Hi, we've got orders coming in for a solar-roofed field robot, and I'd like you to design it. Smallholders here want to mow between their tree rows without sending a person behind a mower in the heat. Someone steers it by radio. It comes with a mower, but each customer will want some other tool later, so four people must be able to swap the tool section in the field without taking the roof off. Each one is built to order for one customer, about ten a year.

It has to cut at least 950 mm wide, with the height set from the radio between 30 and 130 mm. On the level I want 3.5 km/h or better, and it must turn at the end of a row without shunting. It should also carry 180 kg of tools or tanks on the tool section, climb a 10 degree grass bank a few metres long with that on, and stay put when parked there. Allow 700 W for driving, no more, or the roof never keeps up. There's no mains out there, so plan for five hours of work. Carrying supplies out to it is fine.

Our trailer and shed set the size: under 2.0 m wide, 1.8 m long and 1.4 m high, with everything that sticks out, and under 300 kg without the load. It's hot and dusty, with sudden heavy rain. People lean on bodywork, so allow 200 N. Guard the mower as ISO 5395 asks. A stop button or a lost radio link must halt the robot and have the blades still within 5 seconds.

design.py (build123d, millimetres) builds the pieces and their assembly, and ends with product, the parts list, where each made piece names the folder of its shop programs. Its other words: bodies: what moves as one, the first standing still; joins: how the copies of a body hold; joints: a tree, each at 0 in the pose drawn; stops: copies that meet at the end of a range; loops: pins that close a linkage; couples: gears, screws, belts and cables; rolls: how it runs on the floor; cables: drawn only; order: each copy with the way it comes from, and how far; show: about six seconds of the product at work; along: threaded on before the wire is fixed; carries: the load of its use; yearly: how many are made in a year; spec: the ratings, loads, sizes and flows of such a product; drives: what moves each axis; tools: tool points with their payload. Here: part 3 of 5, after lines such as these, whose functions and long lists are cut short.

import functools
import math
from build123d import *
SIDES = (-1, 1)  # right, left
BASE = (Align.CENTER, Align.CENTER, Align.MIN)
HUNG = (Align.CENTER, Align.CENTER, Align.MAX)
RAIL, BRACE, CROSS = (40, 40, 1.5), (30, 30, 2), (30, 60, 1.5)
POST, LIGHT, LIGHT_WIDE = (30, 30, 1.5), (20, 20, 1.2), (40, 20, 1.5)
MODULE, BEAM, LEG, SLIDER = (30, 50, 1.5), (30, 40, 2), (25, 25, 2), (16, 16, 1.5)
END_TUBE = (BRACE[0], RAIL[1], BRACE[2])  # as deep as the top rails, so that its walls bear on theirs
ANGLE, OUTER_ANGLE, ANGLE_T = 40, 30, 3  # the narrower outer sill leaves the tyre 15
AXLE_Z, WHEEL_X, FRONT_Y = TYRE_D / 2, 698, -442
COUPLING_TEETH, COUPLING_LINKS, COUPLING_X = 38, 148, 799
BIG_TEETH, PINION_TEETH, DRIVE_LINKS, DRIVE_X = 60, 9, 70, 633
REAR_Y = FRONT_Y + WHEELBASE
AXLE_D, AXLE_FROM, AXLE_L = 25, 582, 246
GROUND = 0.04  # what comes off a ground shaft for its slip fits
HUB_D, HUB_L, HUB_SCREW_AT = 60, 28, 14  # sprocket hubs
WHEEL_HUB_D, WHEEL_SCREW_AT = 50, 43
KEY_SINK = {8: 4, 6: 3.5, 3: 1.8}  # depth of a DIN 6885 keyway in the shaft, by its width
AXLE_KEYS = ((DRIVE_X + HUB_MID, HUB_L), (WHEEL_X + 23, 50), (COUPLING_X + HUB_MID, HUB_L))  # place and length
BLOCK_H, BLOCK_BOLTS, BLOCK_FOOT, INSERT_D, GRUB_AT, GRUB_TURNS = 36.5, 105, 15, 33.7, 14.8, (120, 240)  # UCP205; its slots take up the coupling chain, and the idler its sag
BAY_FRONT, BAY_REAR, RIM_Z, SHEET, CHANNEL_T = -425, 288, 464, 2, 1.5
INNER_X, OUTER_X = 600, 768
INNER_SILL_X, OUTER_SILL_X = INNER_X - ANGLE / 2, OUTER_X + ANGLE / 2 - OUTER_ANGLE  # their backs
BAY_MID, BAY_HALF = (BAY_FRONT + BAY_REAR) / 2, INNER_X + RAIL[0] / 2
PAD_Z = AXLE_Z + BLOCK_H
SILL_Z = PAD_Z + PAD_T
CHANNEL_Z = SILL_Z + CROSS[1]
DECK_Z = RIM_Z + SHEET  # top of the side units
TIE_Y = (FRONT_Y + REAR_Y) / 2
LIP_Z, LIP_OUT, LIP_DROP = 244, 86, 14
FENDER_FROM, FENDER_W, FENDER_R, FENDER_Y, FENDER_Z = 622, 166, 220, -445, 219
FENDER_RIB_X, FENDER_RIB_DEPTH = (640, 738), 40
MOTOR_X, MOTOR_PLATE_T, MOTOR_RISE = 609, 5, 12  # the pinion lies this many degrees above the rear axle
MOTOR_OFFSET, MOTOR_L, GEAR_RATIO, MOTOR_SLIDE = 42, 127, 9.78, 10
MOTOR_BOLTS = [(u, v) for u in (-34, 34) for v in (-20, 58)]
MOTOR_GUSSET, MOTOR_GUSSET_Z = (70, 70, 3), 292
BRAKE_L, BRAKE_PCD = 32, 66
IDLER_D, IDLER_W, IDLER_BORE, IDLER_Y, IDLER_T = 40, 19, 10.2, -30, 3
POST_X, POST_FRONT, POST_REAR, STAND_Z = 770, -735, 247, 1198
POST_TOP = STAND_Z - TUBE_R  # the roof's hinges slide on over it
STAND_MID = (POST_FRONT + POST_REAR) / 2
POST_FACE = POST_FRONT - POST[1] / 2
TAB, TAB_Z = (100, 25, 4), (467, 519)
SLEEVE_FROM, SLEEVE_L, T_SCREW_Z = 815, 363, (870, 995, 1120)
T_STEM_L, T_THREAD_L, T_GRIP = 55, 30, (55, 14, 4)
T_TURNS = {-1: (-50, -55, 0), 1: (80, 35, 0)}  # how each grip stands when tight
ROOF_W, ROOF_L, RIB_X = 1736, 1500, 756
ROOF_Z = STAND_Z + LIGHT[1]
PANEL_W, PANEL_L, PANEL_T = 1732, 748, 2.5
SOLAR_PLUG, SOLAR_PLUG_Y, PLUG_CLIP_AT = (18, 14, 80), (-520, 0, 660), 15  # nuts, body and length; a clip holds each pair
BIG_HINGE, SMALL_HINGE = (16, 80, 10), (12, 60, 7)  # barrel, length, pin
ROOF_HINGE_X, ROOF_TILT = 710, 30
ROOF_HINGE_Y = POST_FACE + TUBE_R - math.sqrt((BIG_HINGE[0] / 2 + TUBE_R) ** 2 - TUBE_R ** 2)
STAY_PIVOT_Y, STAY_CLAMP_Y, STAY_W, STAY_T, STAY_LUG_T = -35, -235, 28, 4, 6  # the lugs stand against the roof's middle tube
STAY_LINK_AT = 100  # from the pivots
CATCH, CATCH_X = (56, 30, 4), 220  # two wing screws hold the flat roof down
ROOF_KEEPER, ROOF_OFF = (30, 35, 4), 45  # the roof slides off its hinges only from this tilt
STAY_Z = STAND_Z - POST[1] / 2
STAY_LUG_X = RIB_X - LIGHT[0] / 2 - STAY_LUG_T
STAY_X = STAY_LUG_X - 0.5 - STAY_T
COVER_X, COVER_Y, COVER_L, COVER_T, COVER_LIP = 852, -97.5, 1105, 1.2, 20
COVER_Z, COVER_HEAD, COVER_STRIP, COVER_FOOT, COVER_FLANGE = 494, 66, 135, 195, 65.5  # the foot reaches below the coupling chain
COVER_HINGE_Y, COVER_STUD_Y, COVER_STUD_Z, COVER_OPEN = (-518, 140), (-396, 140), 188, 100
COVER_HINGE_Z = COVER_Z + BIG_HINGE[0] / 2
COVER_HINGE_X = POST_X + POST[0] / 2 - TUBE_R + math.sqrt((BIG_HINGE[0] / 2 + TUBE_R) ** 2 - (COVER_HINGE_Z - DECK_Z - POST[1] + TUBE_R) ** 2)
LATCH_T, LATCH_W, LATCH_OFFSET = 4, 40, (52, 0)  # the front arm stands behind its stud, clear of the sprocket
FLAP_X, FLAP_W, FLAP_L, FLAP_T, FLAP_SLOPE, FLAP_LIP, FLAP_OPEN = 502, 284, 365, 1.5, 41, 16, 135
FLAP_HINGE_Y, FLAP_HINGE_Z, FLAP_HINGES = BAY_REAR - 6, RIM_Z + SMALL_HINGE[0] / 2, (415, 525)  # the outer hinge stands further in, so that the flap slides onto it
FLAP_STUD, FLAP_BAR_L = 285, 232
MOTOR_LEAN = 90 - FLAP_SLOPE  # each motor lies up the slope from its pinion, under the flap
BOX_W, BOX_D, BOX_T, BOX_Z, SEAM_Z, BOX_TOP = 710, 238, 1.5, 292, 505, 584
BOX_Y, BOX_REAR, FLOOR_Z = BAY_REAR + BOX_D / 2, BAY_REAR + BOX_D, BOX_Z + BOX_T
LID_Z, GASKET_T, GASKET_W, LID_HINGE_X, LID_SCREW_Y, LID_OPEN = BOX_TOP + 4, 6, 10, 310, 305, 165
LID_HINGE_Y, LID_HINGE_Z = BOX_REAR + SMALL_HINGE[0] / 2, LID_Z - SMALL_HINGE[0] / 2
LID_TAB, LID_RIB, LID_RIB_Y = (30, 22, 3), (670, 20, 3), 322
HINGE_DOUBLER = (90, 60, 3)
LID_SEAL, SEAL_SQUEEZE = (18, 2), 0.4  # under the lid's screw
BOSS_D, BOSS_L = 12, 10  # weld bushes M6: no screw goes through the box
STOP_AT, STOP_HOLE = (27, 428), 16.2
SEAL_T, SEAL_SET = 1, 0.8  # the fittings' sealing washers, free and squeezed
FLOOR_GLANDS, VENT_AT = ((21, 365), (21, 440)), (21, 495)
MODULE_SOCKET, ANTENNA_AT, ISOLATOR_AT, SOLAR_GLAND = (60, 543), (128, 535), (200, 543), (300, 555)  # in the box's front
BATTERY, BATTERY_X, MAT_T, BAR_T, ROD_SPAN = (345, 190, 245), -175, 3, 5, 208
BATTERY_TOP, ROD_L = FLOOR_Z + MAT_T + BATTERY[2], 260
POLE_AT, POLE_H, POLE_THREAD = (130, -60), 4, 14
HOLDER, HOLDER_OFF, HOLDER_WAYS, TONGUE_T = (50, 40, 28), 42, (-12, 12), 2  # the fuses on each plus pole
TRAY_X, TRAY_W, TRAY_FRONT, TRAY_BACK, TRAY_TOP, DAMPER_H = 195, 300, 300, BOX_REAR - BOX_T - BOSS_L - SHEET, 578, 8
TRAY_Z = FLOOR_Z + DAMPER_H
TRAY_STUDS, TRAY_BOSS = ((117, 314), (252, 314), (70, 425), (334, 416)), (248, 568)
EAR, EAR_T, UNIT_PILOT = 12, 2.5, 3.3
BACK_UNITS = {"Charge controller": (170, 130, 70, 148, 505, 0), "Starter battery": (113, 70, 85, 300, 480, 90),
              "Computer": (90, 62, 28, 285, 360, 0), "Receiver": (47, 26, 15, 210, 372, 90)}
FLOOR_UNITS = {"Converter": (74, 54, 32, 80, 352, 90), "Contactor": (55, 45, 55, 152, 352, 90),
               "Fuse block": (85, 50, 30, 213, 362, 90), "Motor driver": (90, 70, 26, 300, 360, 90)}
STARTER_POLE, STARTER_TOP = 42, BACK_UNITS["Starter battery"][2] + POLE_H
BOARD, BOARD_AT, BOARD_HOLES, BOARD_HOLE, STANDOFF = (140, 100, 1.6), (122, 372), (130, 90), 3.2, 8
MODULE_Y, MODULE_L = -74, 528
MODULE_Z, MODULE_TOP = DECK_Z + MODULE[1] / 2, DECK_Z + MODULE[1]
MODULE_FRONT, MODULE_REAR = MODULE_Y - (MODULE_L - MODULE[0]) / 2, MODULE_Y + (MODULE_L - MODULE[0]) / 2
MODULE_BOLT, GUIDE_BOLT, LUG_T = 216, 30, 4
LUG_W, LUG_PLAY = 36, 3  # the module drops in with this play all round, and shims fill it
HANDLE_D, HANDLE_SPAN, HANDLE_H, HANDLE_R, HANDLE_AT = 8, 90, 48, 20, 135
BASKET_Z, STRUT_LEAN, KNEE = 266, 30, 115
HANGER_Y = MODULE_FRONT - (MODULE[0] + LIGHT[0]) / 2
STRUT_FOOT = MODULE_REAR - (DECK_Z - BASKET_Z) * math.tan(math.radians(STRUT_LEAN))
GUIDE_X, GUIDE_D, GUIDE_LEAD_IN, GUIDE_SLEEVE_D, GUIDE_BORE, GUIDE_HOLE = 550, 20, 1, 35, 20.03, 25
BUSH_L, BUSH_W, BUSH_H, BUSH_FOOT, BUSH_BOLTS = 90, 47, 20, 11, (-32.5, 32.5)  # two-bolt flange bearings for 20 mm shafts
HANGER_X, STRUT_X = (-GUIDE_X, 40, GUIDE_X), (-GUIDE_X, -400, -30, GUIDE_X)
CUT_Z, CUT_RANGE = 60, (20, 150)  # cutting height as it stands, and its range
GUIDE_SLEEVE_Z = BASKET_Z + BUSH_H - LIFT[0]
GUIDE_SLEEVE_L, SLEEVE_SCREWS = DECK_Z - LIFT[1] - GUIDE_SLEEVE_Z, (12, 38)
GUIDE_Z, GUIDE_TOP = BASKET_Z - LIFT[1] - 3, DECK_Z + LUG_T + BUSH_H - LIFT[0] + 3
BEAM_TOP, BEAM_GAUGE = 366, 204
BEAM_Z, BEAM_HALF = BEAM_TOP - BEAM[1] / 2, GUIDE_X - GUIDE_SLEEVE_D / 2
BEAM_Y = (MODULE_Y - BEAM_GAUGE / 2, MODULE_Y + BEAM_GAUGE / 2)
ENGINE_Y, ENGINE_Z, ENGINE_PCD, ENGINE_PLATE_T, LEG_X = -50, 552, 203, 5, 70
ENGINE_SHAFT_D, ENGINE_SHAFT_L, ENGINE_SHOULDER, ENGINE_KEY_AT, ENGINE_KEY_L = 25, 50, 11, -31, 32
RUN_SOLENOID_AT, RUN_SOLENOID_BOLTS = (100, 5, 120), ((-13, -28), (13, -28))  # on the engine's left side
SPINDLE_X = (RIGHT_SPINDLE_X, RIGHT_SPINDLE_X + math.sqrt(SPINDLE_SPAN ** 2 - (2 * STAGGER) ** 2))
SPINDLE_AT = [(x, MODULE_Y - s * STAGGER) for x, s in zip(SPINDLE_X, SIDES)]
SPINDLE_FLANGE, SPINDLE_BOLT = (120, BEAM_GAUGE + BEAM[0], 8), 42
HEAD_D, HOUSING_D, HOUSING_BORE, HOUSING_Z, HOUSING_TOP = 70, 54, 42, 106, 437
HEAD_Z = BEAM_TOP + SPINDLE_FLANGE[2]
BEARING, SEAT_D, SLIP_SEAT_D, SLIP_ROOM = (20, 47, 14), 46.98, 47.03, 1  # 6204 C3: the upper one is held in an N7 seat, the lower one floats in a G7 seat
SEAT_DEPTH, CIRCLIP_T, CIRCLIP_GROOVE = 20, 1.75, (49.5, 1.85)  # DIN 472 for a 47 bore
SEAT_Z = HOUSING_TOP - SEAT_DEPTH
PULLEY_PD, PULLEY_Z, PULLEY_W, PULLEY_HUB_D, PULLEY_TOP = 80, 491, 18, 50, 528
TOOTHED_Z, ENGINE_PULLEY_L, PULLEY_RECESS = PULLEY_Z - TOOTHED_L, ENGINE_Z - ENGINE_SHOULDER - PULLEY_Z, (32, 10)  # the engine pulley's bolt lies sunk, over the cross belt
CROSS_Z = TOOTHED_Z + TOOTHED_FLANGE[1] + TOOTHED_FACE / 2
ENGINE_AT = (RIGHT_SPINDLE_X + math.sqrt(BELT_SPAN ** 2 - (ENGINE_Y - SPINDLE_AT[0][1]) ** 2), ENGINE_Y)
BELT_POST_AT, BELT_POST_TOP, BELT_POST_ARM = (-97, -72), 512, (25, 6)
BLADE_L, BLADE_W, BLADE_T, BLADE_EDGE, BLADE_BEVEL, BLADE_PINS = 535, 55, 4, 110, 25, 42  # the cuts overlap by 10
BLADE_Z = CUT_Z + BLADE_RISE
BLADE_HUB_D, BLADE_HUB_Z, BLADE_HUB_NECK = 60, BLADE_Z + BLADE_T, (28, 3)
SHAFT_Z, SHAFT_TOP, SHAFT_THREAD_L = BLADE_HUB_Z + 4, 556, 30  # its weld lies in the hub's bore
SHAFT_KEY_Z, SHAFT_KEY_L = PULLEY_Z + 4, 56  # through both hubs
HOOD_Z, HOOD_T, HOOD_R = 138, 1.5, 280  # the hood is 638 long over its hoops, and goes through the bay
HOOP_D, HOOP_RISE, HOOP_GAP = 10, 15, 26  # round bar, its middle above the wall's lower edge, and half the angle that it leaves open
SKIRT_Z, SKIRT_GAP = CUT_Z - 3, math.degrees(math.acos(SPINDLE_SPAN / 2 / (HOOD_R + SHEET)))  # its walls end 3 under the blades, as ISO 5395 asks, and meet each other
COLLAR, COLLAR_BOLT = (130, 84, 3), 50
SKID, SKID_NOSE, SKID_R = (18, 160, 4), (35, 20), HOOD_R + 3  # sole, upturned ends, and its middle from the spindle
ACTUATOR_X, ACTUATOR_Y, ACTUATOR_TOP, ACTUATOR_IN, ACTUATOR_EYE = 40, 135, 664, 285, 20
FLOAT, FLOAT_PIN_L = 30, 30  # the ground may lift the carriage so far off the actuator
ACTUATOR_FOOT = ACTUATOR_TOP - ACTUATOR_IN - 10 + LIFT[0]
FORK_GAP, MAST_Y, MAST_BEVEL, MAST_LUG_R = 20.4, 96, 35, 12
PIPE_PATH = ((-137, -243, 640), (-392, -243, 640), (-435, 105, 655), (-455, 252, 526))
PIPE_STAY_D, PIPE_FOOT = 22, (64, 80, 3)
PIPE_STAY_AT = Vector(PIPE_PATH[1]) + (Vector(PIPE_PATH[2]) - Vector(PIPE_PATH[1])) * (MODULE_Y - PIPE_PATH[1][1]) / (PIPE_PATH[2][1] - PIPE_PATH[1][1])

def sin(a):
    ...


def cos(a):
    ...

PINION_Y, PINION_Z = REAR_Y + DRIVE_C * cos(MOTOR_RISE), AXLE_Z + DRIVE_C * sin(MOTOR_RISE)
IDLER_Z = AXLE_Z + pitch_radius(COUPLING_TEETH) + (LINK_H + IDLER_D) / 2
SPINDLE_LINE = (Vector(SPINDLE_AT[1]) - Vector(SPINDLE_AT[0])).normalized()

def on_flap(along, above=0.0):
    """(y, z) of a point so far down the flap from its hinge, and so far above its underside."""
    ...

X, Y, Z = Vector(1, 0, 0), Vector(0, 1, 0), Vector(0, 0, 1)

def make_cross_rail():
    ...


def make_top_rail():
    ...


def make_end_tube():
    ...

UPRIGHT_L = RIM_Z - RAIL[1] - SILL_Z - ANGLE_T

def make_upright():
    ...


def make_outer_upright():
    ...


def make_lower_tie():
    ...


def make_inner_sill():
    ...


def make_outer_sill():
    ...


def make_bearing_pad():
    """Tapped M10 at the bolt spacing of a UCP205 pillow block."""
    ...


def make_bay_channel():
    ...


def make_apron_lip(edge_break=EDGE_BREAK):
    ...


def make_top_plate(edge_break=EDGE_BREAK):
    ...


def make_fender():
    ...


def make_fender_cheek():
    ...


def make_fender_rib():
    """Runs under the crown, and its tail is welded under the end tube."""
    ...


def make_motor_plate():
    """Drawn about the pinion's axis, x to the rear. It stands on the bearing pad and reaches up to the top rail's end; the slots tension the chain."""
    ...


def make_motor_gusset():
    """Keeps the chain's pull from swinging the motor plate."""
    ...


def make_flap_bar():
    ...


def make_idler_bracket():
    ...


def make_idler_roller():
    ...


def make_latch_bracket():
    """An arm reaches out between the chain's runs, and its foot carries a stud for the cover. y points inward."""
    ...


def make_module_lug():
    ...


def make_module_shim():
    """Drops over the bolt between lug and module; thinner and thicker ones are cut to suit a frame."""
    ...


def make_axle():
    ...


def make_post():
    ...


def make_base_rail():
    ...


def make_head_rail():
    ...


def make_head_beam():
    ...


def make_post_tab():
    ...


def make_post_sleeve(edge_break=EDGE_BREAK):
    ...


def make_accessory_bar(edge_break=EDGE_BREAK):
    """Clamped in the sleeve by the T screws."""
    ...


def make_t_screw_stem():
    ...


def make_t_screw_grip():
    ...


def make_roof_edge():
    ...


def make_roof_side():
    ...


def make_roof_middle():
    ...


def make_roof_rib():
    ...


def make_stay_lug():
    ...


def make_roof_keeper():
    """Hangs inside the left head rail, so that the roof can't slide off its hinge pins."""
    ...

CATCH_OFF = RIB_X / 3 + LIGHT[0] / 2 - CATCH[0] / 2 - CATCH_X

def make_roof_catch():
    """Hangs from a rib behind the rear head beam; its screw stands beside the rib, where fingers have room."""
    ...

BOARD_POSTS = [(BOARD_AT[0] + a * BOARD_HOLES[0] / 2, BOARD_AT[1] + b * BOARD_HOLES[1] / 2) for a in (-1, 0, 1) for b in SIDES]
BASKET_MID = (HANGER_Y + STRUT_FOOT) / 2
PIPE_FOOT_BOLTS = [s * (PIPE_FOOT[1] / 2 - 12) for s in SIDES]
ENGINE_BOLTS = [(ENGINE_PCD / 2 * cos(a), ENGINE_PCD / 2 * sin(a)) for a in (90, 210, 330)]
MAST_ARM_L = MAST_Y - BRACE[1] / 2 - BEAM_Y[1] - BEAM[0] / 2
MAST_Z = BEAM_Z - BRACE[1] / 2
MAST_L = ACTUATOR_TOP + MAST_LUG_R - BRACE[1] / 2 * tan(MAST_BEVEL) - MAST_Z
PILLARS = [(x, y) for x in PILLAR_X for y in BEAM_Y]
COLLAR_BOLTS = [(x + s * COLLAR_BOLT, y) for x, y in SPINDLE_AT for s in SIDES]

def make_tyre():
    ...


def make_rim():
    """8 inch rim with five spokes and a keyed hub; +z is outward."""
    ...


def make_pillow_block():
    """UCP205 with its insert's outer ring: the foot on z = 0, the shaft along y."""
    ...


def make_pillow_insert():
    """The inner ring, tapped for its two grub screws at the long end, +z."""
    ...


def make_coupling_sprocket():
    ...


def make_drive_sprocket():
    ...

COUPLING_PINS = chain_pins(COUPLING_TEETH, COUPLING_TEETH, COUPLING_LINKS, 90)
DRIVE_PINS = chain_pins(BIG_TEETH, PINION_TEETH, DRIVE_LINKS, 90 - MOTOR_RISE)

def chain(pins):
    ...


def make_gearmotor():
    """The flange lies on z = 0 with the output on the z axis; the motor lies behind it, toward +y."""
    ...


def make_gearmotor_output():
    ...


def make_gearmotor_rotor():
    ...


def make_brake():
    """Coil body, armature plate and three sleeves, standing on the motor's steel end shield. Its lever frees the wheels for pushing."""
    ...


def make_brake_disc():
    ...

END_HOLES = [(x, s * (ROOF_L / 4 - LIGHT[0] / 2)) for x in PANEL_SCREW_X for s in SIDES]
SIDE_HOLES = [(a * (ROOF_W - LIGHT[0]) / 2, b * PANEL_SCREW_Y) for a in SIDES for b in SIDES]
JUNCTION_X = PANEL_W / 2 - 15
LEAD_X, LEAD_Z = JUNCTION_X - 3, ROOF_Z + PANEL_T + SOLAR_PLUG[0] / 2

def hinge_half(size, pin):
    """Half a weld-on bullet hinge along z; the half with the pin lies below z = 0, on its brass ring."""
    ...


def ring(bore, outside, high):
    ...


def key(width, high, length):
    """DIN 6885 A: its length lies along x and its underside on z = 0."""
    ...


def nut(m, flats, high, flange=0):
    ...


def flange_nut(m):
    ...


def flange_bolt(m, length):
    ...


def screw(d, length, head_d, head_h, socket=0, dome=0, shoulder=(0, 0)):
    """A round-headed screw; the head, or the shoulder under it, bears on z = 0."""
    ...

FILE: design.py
def wing_nut(m):
    """DIN 315."""
    with BuildPart() as body:
        Cone(m, 0.8 * m, 1.3 * m, align=BASE)
        with BuildSketch(Plane.XZ):
            for s in SIDES:
                SlotCenterPoint((s * 1.25 * m, 1.4 * m), (s * 1.85 * m, 1.95 * m), 1.3 * m)
        extrude(amount=0.2 * m, both=True)
        Hole(m / 2)
    return body.part


def wing_screw(neck):
    """M6 x 12, with a collar."""
    with BuildPart() as body:
        Cylinder(3, 12, align=HUNG)
        Cylinder(7, 3, align=BASE)
        Cylinder(4, neck + 7, align=BASE)
        with Locations((0, 0, neck)):
            add(wing_nut(6))
    return body.part


def make_circlip():
    """DIN 472, sprung into its groove."""
    r = CIRCLIP_GROOVE[0] / 2
    with BuildPart() as clip:
        with BuildSketch():
            Circle(r)
            with Locations((0, -0.9)):
                Circle(r - 3.5, mode=Mode.SUBTRACT)
            with Locations(*[(s * 6.2, 4.4 - r) for s in SIDES]):
                Circle(3.2)
                Circle(2.5 / 2, mode=Mode.SUBTRACT)
            Rectangle(7.3, 2 * r, align=(Align.CENTER, Align.MAX), mode=Mode.SUBTRACT)
        extrude(amount=CIRCLIP_T)
    return clip.part


def weld_stud(length):
    with BuildPart() as stud:
        Cylinder(3, length, align=BASE)
        chamfer(stud.edges().group_by(Axis.Z)[-1], 0.5)
        Cylinder(7.3 / 2, 0.8, align=BASE)
    return stud.part


# ---------------------------------------------------------------- where the copies stand

def place(x, y, z, axis=Z, across=None):
    """The piece's z lies along axis, and its x along across."""
    return Plane((x, y, z), x_dir=across, z_dir=axis).location


def along_x(x, y, z):
    return place(x, y, z, X, Y)


def along_y(x, y, z):
    return place(x, y, z, -Y, X)


def outward(s, x, y, z):
    """On side s, facing outward, its y up."""
    return place(s * x, y, z, s * X, s * Y)


def inward(s, x, y, z):
    return place(s * x, y, z, -s * X, -s * Y)


def edgewise(s, x, t, y, z):
    """A plate from x to x + t on side s, its x to the rear and its y up."""
    return along_x(s * (x + t / 2) - t / 2, y, z)


def on_side(s, x, y, z):
    """On side s, upright, its y inward."""
    return place(s * x, y, z, Z, s * Y)


def on_slope(x, along, above=0.0):
    return place(x, *on_flap(along, above), Vector(0, sin(FLAP_SLOPE), cos(FLAP_SLOPE)), X)


def on_axle(s, x, y):
    return place(s * x, y, AXLE_Z, s * X, Z)


def keyed(d, width, z=0):
    """A key in the +x side of a shaft along z."""
    return place(d / 2 - KEY_SINK[width], 0, z, X, Z)


def set_screws(hub, z):
    """One bears on the key, the other on the shaft."""
    return [hub * place(AXLE_D / 2 + 3 + 12, 0, z, X), hub * place(0, (AXLE_D - GROUND) / 2 + 12, z, Y)]


TURNED, FLIPPED = Rot(0, 0, 180), Rot(180, 0, 0)
RAILS = [(s, x) for s in SIDES for x in (INNER_X, OUTER_X)]
WHEELS = [(s, y) for s in SIDES for y in (FRONT_Y, REAR_Y)]
BLOCKS = [(s, x, y) for s, y in WHEELS for x in (INNER_X, OUTER_X)]
INSERTS = [place(s * x, y, AXLE_Z, X * s * (WHEEL_X - x), Z) for s, x, y in BLOCKS]
POSTS = [(s, y) for s in SIDES for y in (POST_FRONT, POST_REAR)]
UPRIGHT_Y, OUTER_UPRIGHT_Y, UPRIGHT_Z = (BAY_FRONT + 45, BAY_REAR - 45), (BAY_FRONT + 17, BAY_REAR - 17), SILL_Z + ANGLE_T + UPRIGHT_L / 2
ENDS_Y = (BAY_FRONT + BRACE[0] / 2, BAY_REAR - BRACE[0] / 2)
STRUT_UP, STRUT_TOP = Vector(0, sin(STRUT_LEAN), cos(STRUT_LEAN)), GUIDE_X - LIGHT[0] / 2
KNEE_MID = Vector(STRUT_TOP - KNEE / 2, STRUT_FOOT, BASKET_Z) + STRUT_UP * KNEE / 2
DRIVE_PLANE = Plane((0, REAR_Y, AXLE_Z), x_dir=(0, cos(MOTOR_RISE), sin(MOTOR_RISE)), z_dir=X)
PINION_GAP = DRIVE_PLANE.from_local_coords(max(DRIVE_PINS, key=lambda p: p.X)) - Vector(0, PINION_Y, PINION_Z)
MOTORS = [outward(s, MOTOR_X, PINION_Y, PINION_Z) * Rot(0, 0, s * MOTOR_LEAN) for s in SIDES]
BRAKES = [motor * Pos(0, MOTOR_OFFSET, -MOTOR_L) * Rot(0, 180, 0) for motor in MOTORS]
T_SCREWS = [place(s * POST_X, POST_FACE - LIGHT[2] - SLIDER[1], z, -Y, X) * Rot(0, 0, turn) for s in SIDES for z, turn in zip(T_SCREW_Z, T_TURNS[s])]
PANELS = [Pos(0, s * ROOF_L / 4, ROOF_Z) for s in SIDES]
COVER_STUDS = [outward(s, COVER_X - COVER_T, y, COVER_STUD_Z) for s in SIDES for y in COVER_STUD_Y]
COVER_HINGES = [place(s * COVER_HINGE_X, y, COVER_HINGE_Z, Y) for s in SIDES for y in COVER_HINGE_Y]
ROOF_HINGES = [along_x(s * ROOF_HINGE_X, ROOF_HINGE_Y, STAND_Z) for s in SIDES]
CATCH_BOSSES = [place(s * CATCH_X, POST_REAR + POST[1] / 2, STAY_Z, Y, -s * X) for s in SIDES]
SMALL_HINGES = [outward(s, x, FLAP_HINGE_Y, FLAP_HINGE_Z) for s in SIDES for x in FLAP_HINGES] + [along_x(s * LID_HINGE_X, LID_HINGE_Y, LID_HINGE_Z) for s in SIDES]
LID_BOSS = Pos(0, LID_SCREW_Y, LID_Z - BOSS_L)
POLES = [Vector(BATTERY_X + s * POLE_AT[0], BOX_Y + POLE_AT[1], BATTERY_TOP + POLE_H) for s in SIDES]  # minus, plus
MOTOR_GLANDS, VENT = [place(x, y, BOX_Z, -Z, Y) for x, y in FLOOR_GLANDS], place(*VENT_AT, BOX_Z, -Z, Y)
SOCKET, ANTENNA, ISOLATOR, GLAND = [along_y(x, BAY_REAR, z) for x, z in (MODULE_SOCKET, ANTENNA_AT, ISOLATOR_AT, SOLAR_GLAND)]
STOP = place(STOP_AT[0], BOX_REAR, STOP_AT[1], Y)

ON_SEAL, IN_SEAT, BEHIND = Pos(0, 0, SEAL_SET), Pos(0, 0, (SEAL_SET - SEAL_T) / 2), Pos(0, 0, -BOX_T) * FLIPPED
UNITS = {name: along_y(x, TRAY_BACK, z) * Rot(0, 0, turn) for name, (*_, x, z, turn) in BACK_UNITS.items()}
UNITS |= {name: Pos(x, y, TRAY_Z + SHEET) * Rot(0, 0, turn) for name, (*_, x, y, turn) in FLOOR_UNITS.items()}
UNIT_SIZES = BACK_UNITS | FLOOR_UNITS
STARTER_POLES = [UNITS["Starter battery"] * Pos(s * STARTER_POLE, 0, STARTER_TOP) for s in SIDES]
PLUS_POLES = [Pos(POLES[1]), STARTER_POLES[1]]
MODULE_BOLTS = [(s, MODULE_Y + b * MODULE_BOLT) for s in SIDES for b in SIDES]
GUIDE_BOLTS = [(s, MODULE_Y + b * GUIDE_BOLT) for s in SIDES for b in SIDES]
SLEEVES = [place(s * GUIDE_X, MODULE_Y, GUIDE_SLEEVE_Z, Z, s * X) for s in SIDES]
BUSH_HOLES, UPPER_BUSH_Z = [(s * GUIDE_X, MODULE_Y + y) for s in SIDES for y in BUSH_BOLTS], DECK_Z + LUG_T
SPINDLES = [place(x, y, 0, Z, way) for (x, y), way in zip(SPINDLE_AT, (Z.cross(SPINDLE_LINE), SPINDLE_LINE))]
FLANGE_BOLTS = [(x + s * SPINDLE_BOLT, y) for x in SPINDLE_X for s in SIDES for y in BEAM_Y]
CRUSH_AT = sorted(FLANGE_BOLTS + PILLARS, key=lambda p: p[1])
SEATS = [spindle * Pos(0, 0, z) for spindle in SPINDLES for z in (HOUSING_Z, SEAT_Z)]
ENGINE = Pos(*ENGINE_AT, ENGINE_Z)
RUN_SOLENOID = ENGINE * along_x(*RUN_SOLENOID_AT)
FORK = [ACTUATOR_X - FORK_GAP / 2 - LUG_T, ACTUATOR_X + FORK_GAP / 2]
RODS = [(BATTERY_X, BOX_Y + s * ROD_SPAN / 2) for s in SIDES]
WASHER_T = 2.5
BLADE_ENDS = [*[place(x, y, BLADE_Z, -Z) for x, y in SPINDLE_AT], place(*ENGINE_AT, PULLEY_Z + PULLEY_RECESS[1], -Z)]
MODULE_IN, MODULE_OUT = INNER_X - MODULE[0] / 2, INNER_X + MODULE[0] / 2

# Screws by name: thread and length of the DIN 6921 flange bolts
BOLTS = {"Bearing bolt": (10, 25), "Motor bolt": (6, 16), "Stay bolt": (8, 65), "Tray bolt": (6, 10), "Pole bolt": (8, 12), "Module bolt": (8, 50), "Lower bush bolt": (8, 45), "Upper bush bolt": (8, 30),
         "Short bolt": (8, 20), "Beam bolt": (8, 60), "Pillar bolt": (8, 55), "Hood bolt": (8, 16), "Solenoid bolt": (6, 12), "Shaft end bolt": (10, 25), "Actuator bolt": (6, 35), "Exhaust bolt": (8, 55)}

AT = {
    # chassis
    "Cross rail": [along_x(0, y, SILL_Z + CROSS[1] / 2) for y in ENDS_Y],
    "Inner sill": [place(s * INNER_SILL_X, BAY_MID, SILL_Z, -s * Y, s * X) for s in SIDES],
    "Outer sill": [place(s * OUTER_SILL_X, TIE_Y, SILL_Z, -s * Y, s * X) for s in SIDES],
    "Lower tie": [along_x(s * (INNER_SILL_X + ANGLE_T + OUTER_SILL_X) / 2, TIE_Y, SILL_Z + ANGLE_T + BRACE[1] / 2) for s in SIDES],
    "Bearing pad": [place(s * x, y, PAD_Z, Z, Y) for s, x, y in BLOCKS],
    "Upright": [Pos(s * (INNER_SILL_X + ANGLE_T + BRACE[0] / 2), y, UPRIGHT_Z) for s in SIDES for y in UPRIGHT_Y],
    "Outer upright": [Pos(s * (OUTER_SILL_X + ANGLE_T + LEG[0] / 2), y, UPRIGHT_Z) for s in SIDES for y in OUTER_UPRIGHT_Y],
    "Top rail": [along_y(s * x, BAY_MID, RIM_Z - RAIL[1] / 2) for s, x in RAILS],
    "End tube": [along_x(s * (INNER_X + OUTER_X) / 2, y, RIM_Z - END_TUBE[1] / 2) for s in SIDES for y in ENDS_Y],
    "Bay channel": [Pos(0, BAY_FRONT, CHANNEL_Z), Pos(0, BAY_REAR, CHANNEL_Z) * TURNED],
    "Apron lip": [Pos(0, BAY_FRONT, LIP_Z)],
    "Top plate": [Pos(s * (INNER_X + OUTER_X) / 2, BAY_MID, RIM_Z) for s in SIDES],
    "Fender": [Pos(s * (FENDER_FROM + FENDER_W / 2), FENDER_Y, FENDER_Z) for s in SIDES],
    "Fender cheek": [edgewise(s, x, SHEET, FENDER_Y, FENDER_Z) for s in SIDES for x in (FENDER_FROM, FENDER_FROM + FENDER_W - SHEET)],
    "Fender rib": [edgewise(s, x, SHEET, FENDER_Y, FENDER_Z) for s in SIDES for x in FENDER_RIB_X],
    "Motor plate": [edgewise(s, MOTOR_X, MOTOR_PLATE_T, PINION_Y, PINION_Z) for s in SIDES],
    "Motor gusset": [place(s * MOTOR_X, BAY_REAR, MOTOR_GUSSET_Z + (1 + s) * MOTOR_GUSSET[2] / 2, -s * Z, -s * X) for s in SIDES],
    "Flap bar": [on_slope(s * (MOTOR_X - FLAP_BAR_L / 2), FLAP_STUD, -LIGHT[1] / 2) * Rot(0, 90, 0) for s in SIDES],
    "Flap stud": [on_slope(s * FLAP_X, FLAP_STUD) for s in SIDES],
    "Idler bracket": [outward(s, OUTER_X + ANGLE / 2 - IDLER_T, IDLER_Y, IDLER_Z) for s in SIDES],
    "Latch bracket": [on_side(s, COVER_X - COVER_T, y + off, SILL_Z) for s in SIDES for y, off in zip(COVER_STUD_Y, LATCH_OFFSET)],
    "Cover stud": COVER_STUDS,
    "Module lug": [outward(s, MODULE_OUT + LUG_PLAY, y, MODULE_Z) for s, y in MODULE_BOLTS],
    "Module shim": [outward(s, MODULE_OUT, y, MODULE_Z) for s, y in MODULE_BOLTS],
    # running gear
    "Axle": [on_axle(s, AXLE_FROM, y) for s, y in WHEELS],
    "Wheel key": [on_axle(s, AXLE_KEYS[1][0], y) * keyed(AXLE_D, 8) for s, y in WHEELS],
    "Sprocket key": [on_axle(s, x, y) * keyed(AXLE_D, 8) for s, x, y in [(s, AXLE_KEYS[2][0], y) for s, y in WHEELS] + [(s, AXLE_KEYS[0][0], REAR_Y) for s in SIDES]],
    "Tyre": [on_axle(s, WHEEL_X, y) for s, y in WHEELS],
    "Rim": [on_axle(s, WHEEL_X, y) for s, y in WHEELS],
    "Coupling sprocket": [on_axle(s, COUPLING_X, y) for s, y in WHEELS],
    "Drive sprocket": [on_axle(s, DRIVE_X, REAR_Y) for s in SIDES],
    "Wheel set screw": [p for s, y in WHEELS for p in set_screws(on_axle(s, WHEEL_X, y), WHEEL_SCREW_AT)],
    "Sprocket set screw": [p for s, x, y in [(s, COUPLING_X, y) for s, y in WHEELS] + [(s, DRIVE_X, REAR_Y) for s in SIDES] for p in set_screws(on_axle(s, x, y), HUB_SCREW_AT)],
    "Pillow block": [place(s * x, y, PAD_Z, -Z, Y) for s, x, y in BLOCKS],
    "Pillow insert": INSERTS,
    "Insert grub screw": [p * Rot(0, 0, a) * place((AXLE_D - GROUND) / 2 + 5, 0, GRUB_AT, X) for p in INSERTS for a in GRUB_TURNS],
    "Bearing bolt": [place(s * x, y + b * BLOCK_BOLTS / 2, PAD_Z - BLOCK_FOOT, -Z) for s, x, y in BLOCKS for b in SIDES],
    "Coupling chain": [along_x(s * COUPLING_X, FRONT_Y, AXLE_Z) for s in SIDES],
    "Drive chain": [Pos(s * DRIVE_X, 0, 0) * DRIVE_PLANE.location for s in SIDES],
    "Idler washer": [outward(s, OUTER_X + ANGLE / 2, IDLER_Y, IDLER_Z) for s in SIDES],
    "Idler screw": [outward(s, OUTER_X + ANGLE / 2 + 1.6, IDLER_Y, IDLER_Z) for s in SIDES],
    "Idler roller": [outward(s, OUTER_X + ANGLE / 2 + 2, IDLER_Y, IDLER_Z) for s in SIDES],
    "Idler nut": [inward(s, OUTER_X + ANGLE / 2 - IDLER_T, IDLER_Y, IDLER_Z) for s in SIDES],
    "Gearmotor": MOTORS,
    "Gearmotor output": [place(s * MOTOR_X, PINION_Y, PINION_Z, s * X, PINION_GAP) for s in SIDES],
    "Gearmotor rotor": [motor * Pos(0, MOTOR_OFFSET, 0) for motor in MOTORS],
    "Motor bolt": [motor * Pos(u, v, MOTOR_PLATE_T) for motor in MOTORS for u, v in MOTOR_BOLTS],
    "Brake key": [motor * Pos(0, MOTOR_OFFSET, 0) * keyed(10, 3, -MOTOR_L - 7) for motor in MOTORS],
    "Brake disc": [brake * TURNED for brake in BRAKES],
    "Brake": BRAKES,
    "Brake screw": [brake * Pos(BRAKE_PCD / 2 * cos(a), BRAKE_PCD / 2 * sin(a), BRAKE_L) for brake in BRAKES for a in (90, 210, 330)],
    # roof stand and roof
    "Post": [Pos(s * POST_X, y, (DECK_Z + POST_TOP) / 2) for s, y in POSTS],
    "Base rail": [along_y(s * POST_X, STAND_MID, DECK_Z + POST[1] / 2) for s in SIDES],
    "Head rail": [along_y(s * POST_X, STAND_MID, STAY_Z) for s in SIDES],
    "Head beam": [along_x(0, y, STAY_Z) for y in (POST_FRONT, POST_REAR)],
    "Post tab": [along_y(s * POST_X, POST_FACE, z) for s in SIDES for z in TAB_Z],
    "Post sleeve": [Pos(s * POST_X, POST_FACE - LIGHT[1] / 2, SLEEVE_FROM + SLEEVE_L / 2) for s in SIDES],
    "Sleeve nut": [along_y(s * POST_X, POST_FACE - LIGHT[1], z) for s in SIDES for z in T_SCREW_Z],
    "Accessory bar": [Pos(s * POST_X, POST_FACE - LIGHT[2] - SLIDER[1] / 2, SLEEVE_FROM + SLEEVE_L / 2) for s in SIDES],
    "T screw stem": T_SCREWS,
    "T screw grip": [p * Pos(0, T_GRIP[2] / 2, T_STEM_L + T_GRIP[1] / 2) * Rot(90, 0, 0) for p in T_SCREWS],
    "Roof edge": [place(0, s * (ROOF_L - LIGHT[0]) / 2, ROOF_Z - LIGHT[1] / 2, -s * X, -s * Y) for s in SIDES],
    "Roof side": [place(s * (ROOF_W - LIGHT[0]) / 2, 0, ROOF_Z - LIGHT[1] / 2, s * Y, -s * X) for s in SIDES],
    "Roof middle": [along_x(0, 0, ROOF_Z - LIGHT[1] / 2)],
    "Roof rib": [along_y(x, s * ROOF_L / 4, ROOF_Z - LIGHT[1] / 2) for s in SIDES for x in (-RIB_X, -RIB_X / 3, RIB_X / 3, RIB_X)],
    "Roof hinge pin": ROOF_HINGES,
    "Roof hinge socket": ROOF_HINGES,
    "Stay lug": [edgewise(s, STAY_LUG_X, STAY_LUG_T, STAY_PIVOT_Y, STAY_Z) for s in SIDES],
    "Roof keeper": [along_x(POST_X - POST[0] / 2 - 1 - ROOF_KEEPER[2], POST_FRONT + POST[1] / 2 + 3 + ROOF_KEEPER[0] / 2, STAND_Z - ROOF_KEEPER[1] / 2)],
    "Roof catch": [boss * Pos(-CATCH_OFF, 0, BOSS_L) for boss in CATCH_BOSSES],
    "Roof screw": [boss * Pos(0, 0, BOSS_L + CATCH[2]) for boss in CATCH_BOSSES],
    "Roof stay": [place(s * (STAY_X + STAY_T / 2) + STAY_T / 2, STAY_PIVOT_Y, STAY_Z, -X, -Y) for s in SIDES],
    "Stay link": [along_x(0, STAY_PIVOT_Y - STAY_LINK_AT, STAY_Z)],
    "Stay screw": [inward(s, STAY_LUG_X, STAY_PIVOT_Y, STAY_Z) for s in SIDES],
    "Stay spacer": [outward(s, STAY_X + STAY_T, STAY_CLAMP_Y, STAY_Z) for s in SIDES],
    "Stay bolt": [outward(s, POST_X + POST[0] / 2, STAY_CLAMP_Y, STAY_Z) for s in SIDES],
    "Stay wing nut": [inward(s, STAY_X, STAY_CLAMP_Y, STAY_Z) for s in SIDES],
    "Panel laminate": PANELS,
    "Panel cells": [p * Pos(0, 0, PANEL_T) for p in PANELS],
    "Junction box": [p * Pos(JUNCTION_X, 0, PANEL_T) for p in PANELS],
    "Panel screw": [p * Pos(x, y, PANEL_T) for p in PANELS for x, y in END_HOLES],
    "Panel side screw": [p * Pos(x, y, PANEL_T) for p in PANELS for x, y in SIDE_HOLES],
    "Solar plug": [along_y(LEAD_X, y, LEAD_Z) for y in SOLAR_PLUG_Y],
    "Plug clip": [along_y(LEAD_X, y - PLUG_CLIP_AT, LEAD_Z) for y in SOLAR_PLUG_Y],
    # covers, flaps and box
    "Cover head": [on_side(s, COVER_X, COVER_Y, COVER_Z) for s in SIDES],
    "Cover strip": [on_side(s, COVER_X, COVER_Y, COVER_Z - COVER_HEAD) for s in SIDES],
    "Right cover foot": [on_side(-1, COVER_X, COVER_Y, COVER_Z - COVER_HEAD - COVER_STRIP)],
    "Left cover foot": [on_side(1, COVER_X, COVER_Y, COVER_Z - COVER_HEAD - COVER_STRIP)],
    "Cover hinge pin": COVER_HINGES,
    "Cover hinge socket": COVER_HINGES,
    "Cover nut": [p * Pos(0, 0, COVER_T) * Rot(0, 0, 30) for p in COVER_STUDS],
    "Flap": [on_slope(s * FLAP_X, 0) for s in SIDES],
    "Flap nut": [on_slope(s * FLAP_X, FLAP_STUD, FLAP_T) * Rot(0, 0, 40) for s in SIDES],
    "Small hinge pin": SMALL_HINGES,
    "Small hinge socket": SMALL_HINGES,
    "Box floor": [Pos(0, BOX_Y, BOX_Z)],
    "Box wall": [Pos(0, BAY_REAR, FLOOR_Z)],
    "Box band": [Pos(0, BAY_REAR, SEAM_Z)],
    "Box back band": [along_y(0, BOX_REAR, (SEAM_Z + BOX_TOP) / 2)],
    "Hinge doubler": [along_y(s * (BOX_W / 2 - BOX_T - HINGE_DOUBLER[0] / 2), BOX_REAR - BOX_T, BOX_TOP - 3 - HINGE_DOUBLER[1] / 2) for s in SIDES],
    "Lid tab": [Pos(0, BAY_REAR + BOX_T + LID_TAB[1] / 2, LID_Z - BOSS_L - LID_TAB[2])],
    "Weld bush": [*[Pos(x, y, FLOOR_Z) for x, y in RODS], along_y(TRAY_BOSS[0], BOX_REAR - BOX_T, TRAY_BOSS[1]), LID_BOSS, *CATCH_BOSSES],
    "Lid": [Pos(0, LID_HINGE_Y, LID_Z)],
    "Lid rib": [along_y(0, LID_RIB_Y, LID_Z - LID_RIB[1] / 2)],
    "Lid seal": [Pos(0, LID_SCREW_Y, LID_Z + SHEET)],
    "Lid gasket": [Pos(0, BOX_Y, LID_Z - GASKET_T)],
    "Lid screw": [Pos(0, LID_SCREW_Y, LID_Z + SHEET + LID_SEAL[1] - SEAL_SQUEEZE)],
    # electrics
    "Battery mat": [Pos(BATTERY_X, BOX_Y, FLOOR_Z)],
    "Battery": [Pos(BATTERY_X, BOX_Y, FLOOR_Z + MAT_T)],
    "Battery bar": [Pos(BATTERY_X, BOX_Y, BATTERY_TOP)],
    "Battery rod": [Pos(x, y, FLOOR_Z + 1 + ROD_L) for x, y in RODS],
    "Battery nut": [Pos(x, y, BATTERY_TOP + BAR_T) for x, y in RODS],
    "Pole fuse holder": PLUS_POLES[:1],
    "Starter fuse holder": PLUS_POLES[1:],
    "Pole bolt": [Pos(POLES[0]), PLUS_POLES[0] * Pos(0, 0, TONGUE_T), STARTER_POLES[0], PLUS_POLES[1] * Pos(0, 0, TONGUE_T)],
    "Pole boot": PLUS_POLES,
    "Tray stud": [Pos(x, y, FLOOR_Z) for x, y in TRAY_STUDS],
    "Tray damper": [Pos(x, y, FLOOR_Z) for x, y in TRAY_STUDS],
    "Equipment tray": [Pos(TRAY_X, TRAY_BACK, TRAY_Z)],
    "Tray bolt": [along_y(TRAY_BOSS[0], TRAY_BACK, TRAY_BOSS[1])],
    "Tray nut": [Pos(x, y, TRAY_Z + SHEET) for x, y in TRAY_STUDS],
    **{name: [at] for name, at in UNITS.items()},
    "Unit screw": [at * Pos(s * (UNIT_SIZES[name][0] + EAR) / 2, 0, EAR_T) for name, at in UNITS.items() for s in SIDES],
    "Board standoff": [along_y(x, TRAY_BACK + SHEET, z) for x, z in BOARD_POSTS],
    "Control board": [along_y(BOARD_AT[0], TRAY_BACK + SHEET - STANDOFF, BOARD_AT[1])],
    "Board screw": [along_y(x, TRAY_BACK + SHEET - STANDOFF - BOARD[2], z) for x, z in BOARD_POSTS],
    "Motor gland": [p * ON_SEAL for p in MOTOR_GLANDS],
    "Motor gland seal": [p * IN_SEAT for p in MOTOR_GLANDS],
    "Motor gland nut": [p * BEHIND for p in MOTOR_GLANDS],
    "Solar gland": [GLAND * ON_SEAL],
    "Gland seal": [GLAND * IN_SEAT],
    "Gland nut": [GLAND * BEHIND],
    "Module socket": [SOCKET * ON_SEAL],
    "Module plug": [SOCKET * ON_SEAL * Pos(0, 0, 5.5)],
    "Isolator": [ISOLATOR * ON_SEAL],
    "Socket seal": [p * IN_SEAT for p in (SOCKET, ISOLATOR)],
    "Socket nut": [p * BEHIND for p in (SOCKET, ISOLATOR)],
    "Box vent": [VENT * ON_SEAL],
    "Antenna": [ANTENNA * ON_SEAL],
    "Vent seal": [p * IN_SEAT for p in (VENT, ANTENNA)],
    "Vent nut": [p * BEHIND for p in (VENT, ANTENNA)],
    "Stop button": [STOP * ON_SEAL],
    "Stop button seal": [STOP * IN_SEAT],
    "Stop button nut": [STOP * BEHIND],
    # mower module: frame and basket
    "Module side": [along_y(s * INNER_X, MODULE_Y, MODULE_Z) for s in SIDES],
    "Side crush tube": [outward(s, MODULE_IN, y, MODULE_Z) for s, y in sorted(MODULE_BOLTS + GUIDE_BOLTS)] + [outward(s, POST_X - POST[0] / 2, STAY_CLAMP_Y, STAY_Z) for s in SIDES],
    "Foot crush tube": [Pos(x, y, BASKET_Z - LIGHT_WIDE[1]) for x, y in BUSH_HOLES],
    "Module cross": [along_x(0, y, MODULE_Z) for y in (MODULE_FRONT, MODULE_REAR)],
    "Handle": [place(s * INNER_X, MODULE_Y + b * HANDLE_AT, MODULE_TOP, Z, Y) for s in SIDES for b in SIDES],
    "Hanger": [Pos(x, HANGER_Y, (BASKET_Z + MODULE_TOP) / 2) for x in HANGER_X],
    "Strut": [place(x, (STRUT_FOOT + MODULE_REAR) / 2, (BASKET_Z + DECK_Z) / 2, STRUT_UP, X) for x in STRUT_X],
    "Knee brace": [place(*KNEE_MID, X + STRUT_UP, X - STRUT_UP)],
    "Basket end": [along_y(s * GUIDE_X, BASKET_MID, BASKET_Z - LIGHT[1] / 2) for s in SIDES],
    "Basket cross": [along_x(0, y, BASKET_Z - LIGHT[1] / 2) for y in (HANGER_Y, STRUT_FOOT)],
    "Actuator hook": [along_x(x, ACTUATOR_Y, ACTUATOR_FOOT) for x in FORK],
    "Guide bracket": [on_side(s, MODULE_IN, MODULE_Y, DECK_Z) for s in SIDES],
    "Guide bush": [Pos(s * GUIDE_X, MODULE_Y, z) for z in (BASKET_Z, UPPER_BUSH_Z) for s in SIDES],
    "Lower bush bolt": [place(x, y, BASKET_Z - LIGHT_WIDE[1], -Z) for x, y in BUSH_HOLES],
    "Upper bush bolt": [Pos(x, y, UPPER_BUSH_Z + BUSH_FOOT) for x, y in BUSH_HOLES],
    "Bush nut": [Pos(x, y, BASKET_Z + BUSH_FOOT) for x, y in BUSH_HOLES] + [place(x, y, DECK_Z, -Z) for x, y in BUSH_HOLES],
    "Module bolt": [outward(s, MODULE_OUT, y, MODULE_Z) for s, y in GUIDE_BOLTS] + [outward(s, MODULE_OUT + LUG_PLAY + LUG_T, y, MODULE_Z) for s, y in MODULE_BOLTS],
    "Module nut": [inward(s, MODULE_IN - LUG_T, y, MODULE_Z) for s, y in GUIDE_BOLTS] + [inward(s, MODULE_IN, y, MODULE_Z) for s, y in MODULE_BOLTS],
    # mower module: carriage
    "Carriage beam": [along_x(0, y, BEAM_Z) for y in BEAM_Y],
    "Carriage end": [along_y(s * (BEAM_HALF - BEAM[0] / 2), MODULE_Y, BEAM_Z) for s in SIDES],
    "Carriage rung": [along_y(PIPE_STAY_AT.X, MODULE_Y, BEAM_Z)],
    "Beam crush tube": [Pos(x, y, BEAM_TOP - BEAM[1]) for x, y in CRUSH_AT + [(PIPE_STAY_AT.X, MODULE_Y + y) for y in PIPE_FOOT_BOLTS]],
    "Guide sleeve": SLEEVES,
    "Guide rod": [Pos(s * GUIDE_X, MODULE_Y, GUIDE_Z) for s in SIDES],
    "Rod set screw": [p * place(GUIDE_D / 2 + 8, 0, z, X) for p in SLEEVES for z in SLEEVE_SCREWS],
    "Engine leg": [Pos(ENGINE_AT[0] + s * LEG_X, y, (BEAM_TOP + ENGINE_Z - ENGINE_PLATE_T) / 2) for y in BEAM_Y for s in SIDES],
    "Engine plate": [ENGINE * Pos(0, 0, -ENGINE_PLATE_T)],
    "Mast arm": [along_y(ACTUATOR_X, MAST_Y - (BRACE[1] + MAST_ARM_L) / 2, BEAM_Z)],
    "Mast": [Pos(ACTUATOR_X, MAST_Y, MAST_Z + MAST_L / 2)],
    "Mast lug": [along_x(x, ACTUATOR_Y, ACTUATOR_TOP) for x in FORK],
    "Actuator": [place(ACTUATOR_X, ACTUATOR_Y, ACTUATOR_TOP, -Z, -Y)],
    "Actuator rod": [place(ACTUATOR_X, ACTUATOR_Y, ACTUATOR_FOOT, -Z, -Y)],
    "Actuator bolt": [along_x(FORK[1] + LUG_T, ACTUATOR_Y, ACTUATOR_TOP)],
    "Actuator nut": [place(FORK[0], ACTUATOR_Y, ACTUATOR_TOP, -X)],
    "Float pin": [along_x(ACTUATOR_X - FLOAT_PIN_L / 2, ACTUATOR_Y, ACTUATOR_FOOT)],
    "Float nut": [place(ACTUATOR_X - FLOAT_PIN_L / 2, ACTUATOR_Y, ACTUATOR_FOOT, -X)],
    "Spindle flange": [Pos(*SPINDLE_AT[0], BEAM_TOP), Pos(*SPINDLE_AT[1], BEAM_TOP) * TURNED],
    "Spindle housing": [p * Pos(0, 0, HOUSING_Z) for p in SPINDLES],
    "Hood collar": [Pos(x, y, HOOD_Z) for x, y in SPINDLE_AT],
    "Bearing outer ring": SEATS,
    "Bearing inner ring": SEATS,
    "Circlip": [p * Pos(0, 0, SEAT_Z + BEARING[2]) for p in SPINDLES],
    "Bearing spacer": [p * Pos(0, 0, HOUSING_Z + BEARING[2]) for p in SPINDLES],
    "Spindle shaft": [p * Pos(0, 0, SHAFT_Z) for p in SPINDLES],
    "Pulley key": [p * keyed(BEARING[0], 6, SHAFT_KEY_Z) for p in SPINDLES],
    "Pulley spacer": [p * Pos(0, 0, SEAT_Z + BEARING[2]) for p in SPINDLES],
    "Toothed pulley": [p * Pos(0, 0, TOOTHED_Z) for p in SPINDLES],
    "Spindle pulley": [SPINDLES[0] * Pos(0, 0, PULLEY_Z)],
    "Pulley collar": [SPINDLES[1] * Pos(0, 0, PULLEY_Z)],
    "Spindle washer": [p * Pos(0, 0, PULLEY_TOP) for p in SPINDLES],
    "Spindle nut": [p * Pos(0, 0, PULLEY_TOP + 3) for p in SPINDLES],
    "Blade hub": [p * Pos(0, 0, BLADE_HUB_Z) for p in SPINDLES],
    "Drive pin": [p * Pos(0, s * BLADE_PINS / 2, BLADE_Z) for p in SPINDLES for s in SIDES],
    "Blade": [p * Pos(0, 0, CUT_Z) * Rot(0, 0, 90) for p in SPINDLES],
    "Shaft end washer": BLADE_ENDS,
    "Shaft end bolt": [p * Pos(0, 0, WASHER_T) for p in BLADE_ENDS],
    "Beam bolt": [Pos(x, y, HEAD_Z) for x, y in FLANGE_BOLTS],

    "Beam nut": [place(x, y, BEAM_TOP - BEAM[1], -Z) for x, y in FLANGE_BOLTS],
    "Pillar bolt": [Pos(x, y, BEAM_TOP) for x, y in PILLARS],
    "Hood pillar": [Pos(x, y, HOOD_Z) for x, y in PILLARS],
    "Blade hood": [Pos(0, 0, HOOD_Z)],
    "Hood wall": [place(x, y, SKIRT_Z, Z, -s * SPINDLE_LINE) for s, (x, y) in zip(SIDES, SPINDLE_AT)],
    "Hood hoop": [place(x, y, SKIRT_Z + HOOP_RISE, Z, -s * SPINDLE_LINE) for s, (x, y) in zip(SIDES, SPINDLE_AT)],
    "Hood skid": [Pos(x + s * SKID_R, y, SKIRT_Z) for s, (x, y) in zip(SIDES, SPINDLE_AT)],
    "Hood bolt": [place(x, y, HOOD_Z - HOOD_T, -Z) for x, y in PILLARS + COLLAR_BOLTS],
    "Hood nut": [Pos(x, y, HOOD_Z + COLLAR[2]) for x, y in COLLAR_BOLTS],
    **{f"Engine {part}": [ENGINE] for part in ("block", "shroud", "valve cover", "tank", "silencer", "air cleaner", "starter", "crankshaft")},
    "Engine key": [ENGINE * keyed(ENGINE_SHAFT_D, 8, ENGINE_KEY_AT)],
    "Engine pulley": [Pos(*ENGINE_AT, PULLEY_Z)],
    "Run solenoid": [RUN_SOLENOID],
    "Solenoid bolt": [RUN_SOLENOID * Pos(u, v, 3) for u, v in RUN_SOLENOID_BOLTS],
    "Engine belt": [place(*ENGINE_AT, PULLEY_Z + PULLEY_W / 2, Z, Vector(SPINDLE_AT[0]) - Vector(ENGINE_AT))],
    "Cross belt": [place(sum(SPINDLE_X) / 2, MODULE_Y, CROSS_Z, Z, SPINDLE_LINE)],
    "Belt post arm": [Pos(*BELT_POST_AT, BEAM_TOP)],
    "Belt post": [Pos(*BELT_POST_AT, BEAM_TOP + BELT_POST_ARM[1])],
    "Short bolt": [*[ENGINE * place(x, y, -ENGINE_PLATE_T, -Z) for x, y in ENGINE_BOLTS], place(*BELT_POST_AT, BEAM_TOP, -Z)],
    "Exhaust pipe": [Pos(PIPE_PATH[0])],
    "Exhaust stay": [Pos(PIPE_STAY_AT.X, MODULE_Y, BEAM_TOP + PIPE_FOOT[2])],
    "Exhaust foot": [Pos(PIPE_STAY_AT.X, MODULE_Y, BEAM_TOP)],
    "Exhaust bolt": [place(PIPE_STAY_AT.X, MODULE_Y + y, BEAM_TOP - BEAM[1], -Z) for y in PIPE_FOOT_BOLTS],
    "Exhaust nut": [Pos(PIPE_STAY_AT.X, MODULE_Y + y, BEAM_TOP + PIPE_FOOT[2]) for y in PIPE_FOOT_BOLTS],
}


def copies(name, piece):
    return [at * piece for at in AT[name]]


if __name__ == "__main__":
    assembly = Compound(children=[
        *copies("Cross rail", make_cross_rail()),  # Cross rail
        *copies("Inner sill", make_inner_sill()),  # Inner sill
        *copies("Outer sill", make_outer_sill()),  # Outer sill
        *copies("Lower tie", make_lower_tie()),  # Lower tie
        *copies("Bearing pad", make_bearing_pad()),  # Bearing pad
        *copies("Upright", make_upright()),  # Upright
        *copies("Outer upright", make_outer_upright()),  # Outer upright
        *copies("Top rail", make_top_rail()),  # Top rail
        *copies("End tube", make_end_tube()),  # End tube
        *copies("Bay channel", make_bay_channel()),  # Bay channel
        *copies("Apron lip", make_apron_lip()),  # Apron lip
        *copies("Top plate", make_top_plate()),  # Top plate
        *copies("Fender", make_fender()),  # Fender
        *copies("Fender cheek", make_fender_cheek()),  # Fender cheek
        *copies("Fender rib", make_fender_rib()),  # Fender rib
        *copies("Motor plate", make_motor_plate()),  # Motor plate
        *copies("Motor gusset", make_motor_gusset()),  # Motor gusset
        *copies("Flap bar", make_flap_bar()),  # Flap bar
        *copies("Flap stud", weld_stud(20)),  # Flap stud
        *copies("Idler bracket", make_idler_bracket()),  # Idler bracket
        *copies("Latch bracket", make_latch_bracket()),  # Latch bracket
        *copies("Cover stud", weld_stud(40)),  # Cover stud
        *copies("Module lug", make_module_lug()),  # Module lug
        *copies("Module shim", make_module_shim()),  # Module shim
        *copies("Axle", make_axle()),  # Axle
        *copies("Wheel key", key(8, 7, AXLE_KEYS[1][1])),  # Wheel key
        *copies("Sprocket key", key(8, 7, AXLE_KEYS[0][1])),  # Sprocket key
        *copies("Tyre", make_tyre()),  # Tyre
        *copies("Rim", make_rim()),  # Rim
        *copies("Coupling sprocket", make_coupling_sprocket()),  # Coupling sprocket
        *copies("Drive sprocket", make_drive_sprocket()),  # Drive sprocket
        *copies("Wheel set screw", screw(6, 12, 0, 0, 3)),  # Wheel set screw
        *copies("Sprocket set screw", screw(6, 12, 0, 0, 3)),  # Sprocket set screw
        *copies("Pillow block", make_pillow_block()),  # Pillow block
        *copies("Pillow insert", make_pillow_insert()),  # Pillow insert
        *copies("Insert grub screw", screw(6, 5, 0, 0, 3)),  # Insert grub screw
        *copies("Bearing bolt", flange_bolt(*BOLTS["Bearing bolt"])),  # Bearing bolt
        *copies("Coupling chain", chain(COUPLING_PINS)),  # Coupling chain
        *copies("Drive chain", chain(DRIVE_PINS)),  # Drive chain
        *copies("Idler washer", ring(8.4, 16, 1.6)),  # Idler washer
        *copies("Idler screw", screw(8, 13, 16, 7, 5, shoulder=(10, 20))),  # Idler screw
        *copies("Idler roller", make_idler_roller()),  # Idler roller
        *copies("Idler nut", flange_nut(8)),  # Idler nut
        *copies("Gearmotor", make_gearmotor()),  # Gearmotor
        *copies("Gearmotor output", make_gearmotor_output()),  # Gearmotor output
        *copies("Gearmotor rotor", make_gearmotor_rotor()),  # Gearmotor rotor
        *copies("Motor bolt", flange_bolt(*BOLTS["Motor bolt"])),  # Motor bolt
        *copies("Brake key", key(3, 3, 10)),  # Brake key
        *copies("Brake disc", make_brake_disc()),  # Brake disc
        *copies("Brake", make_brake()),  # Brake
        *copies("Brake screw", screw(4, 40, 7, 4, 3)),  # Brake screw
        *copies("Post", make_post()),  # Post
        *copies("Base rail", make_base_rail()),  # Base rail
        *copies("Head rail", make_head_rail()),  # Head rail
        *copies("Head beam", make_head_beam()),  # Head beam
        *copies("Post tab", make_post_tab()),  # Post tab
        *copies("Post sleeve", make_post_sleeve()),  # Post sleeve
        *copies("Sleeve nut", nut(8, 14, 6.5)),  # Sleeve nut
        *copies("Accessory bar", make_accessory_bar()),  # Accessory bar
        *copies("T screw stem", make_t_screw_stem()),  # T screw stem
        *copies("T screw grip", make_t_screw_grip()),  # T screw grip
        *copies("Roof edge", make_roof_edge()),  # Roof edge
        *copies("Roof side", make_roof_side()),  # Roof side
        *copies("Roof middle", make_roof_middle()),  # Roof middle
        *copies("Roof rib", make_roof_rib()),  # Roof rib
        *copies("Roof hinge pin", hinge_half(BIG_HINGE, True)),  # Roof hinge pin
        *copies("Roof hinge socket", hinge_half(BIG_HINGE, False)),  # Roof hinge socket
        *copies("Stay lug", make_stay_lug()),  # Stay lug
        *copies("Roof keeper", make_roof_keeper()),  # Roof keeper
        *copies("Roof catch", make_roof_catch()),  # Roof catch
        *copies("Roof screw", wing_screw(3)),  # Roof screw
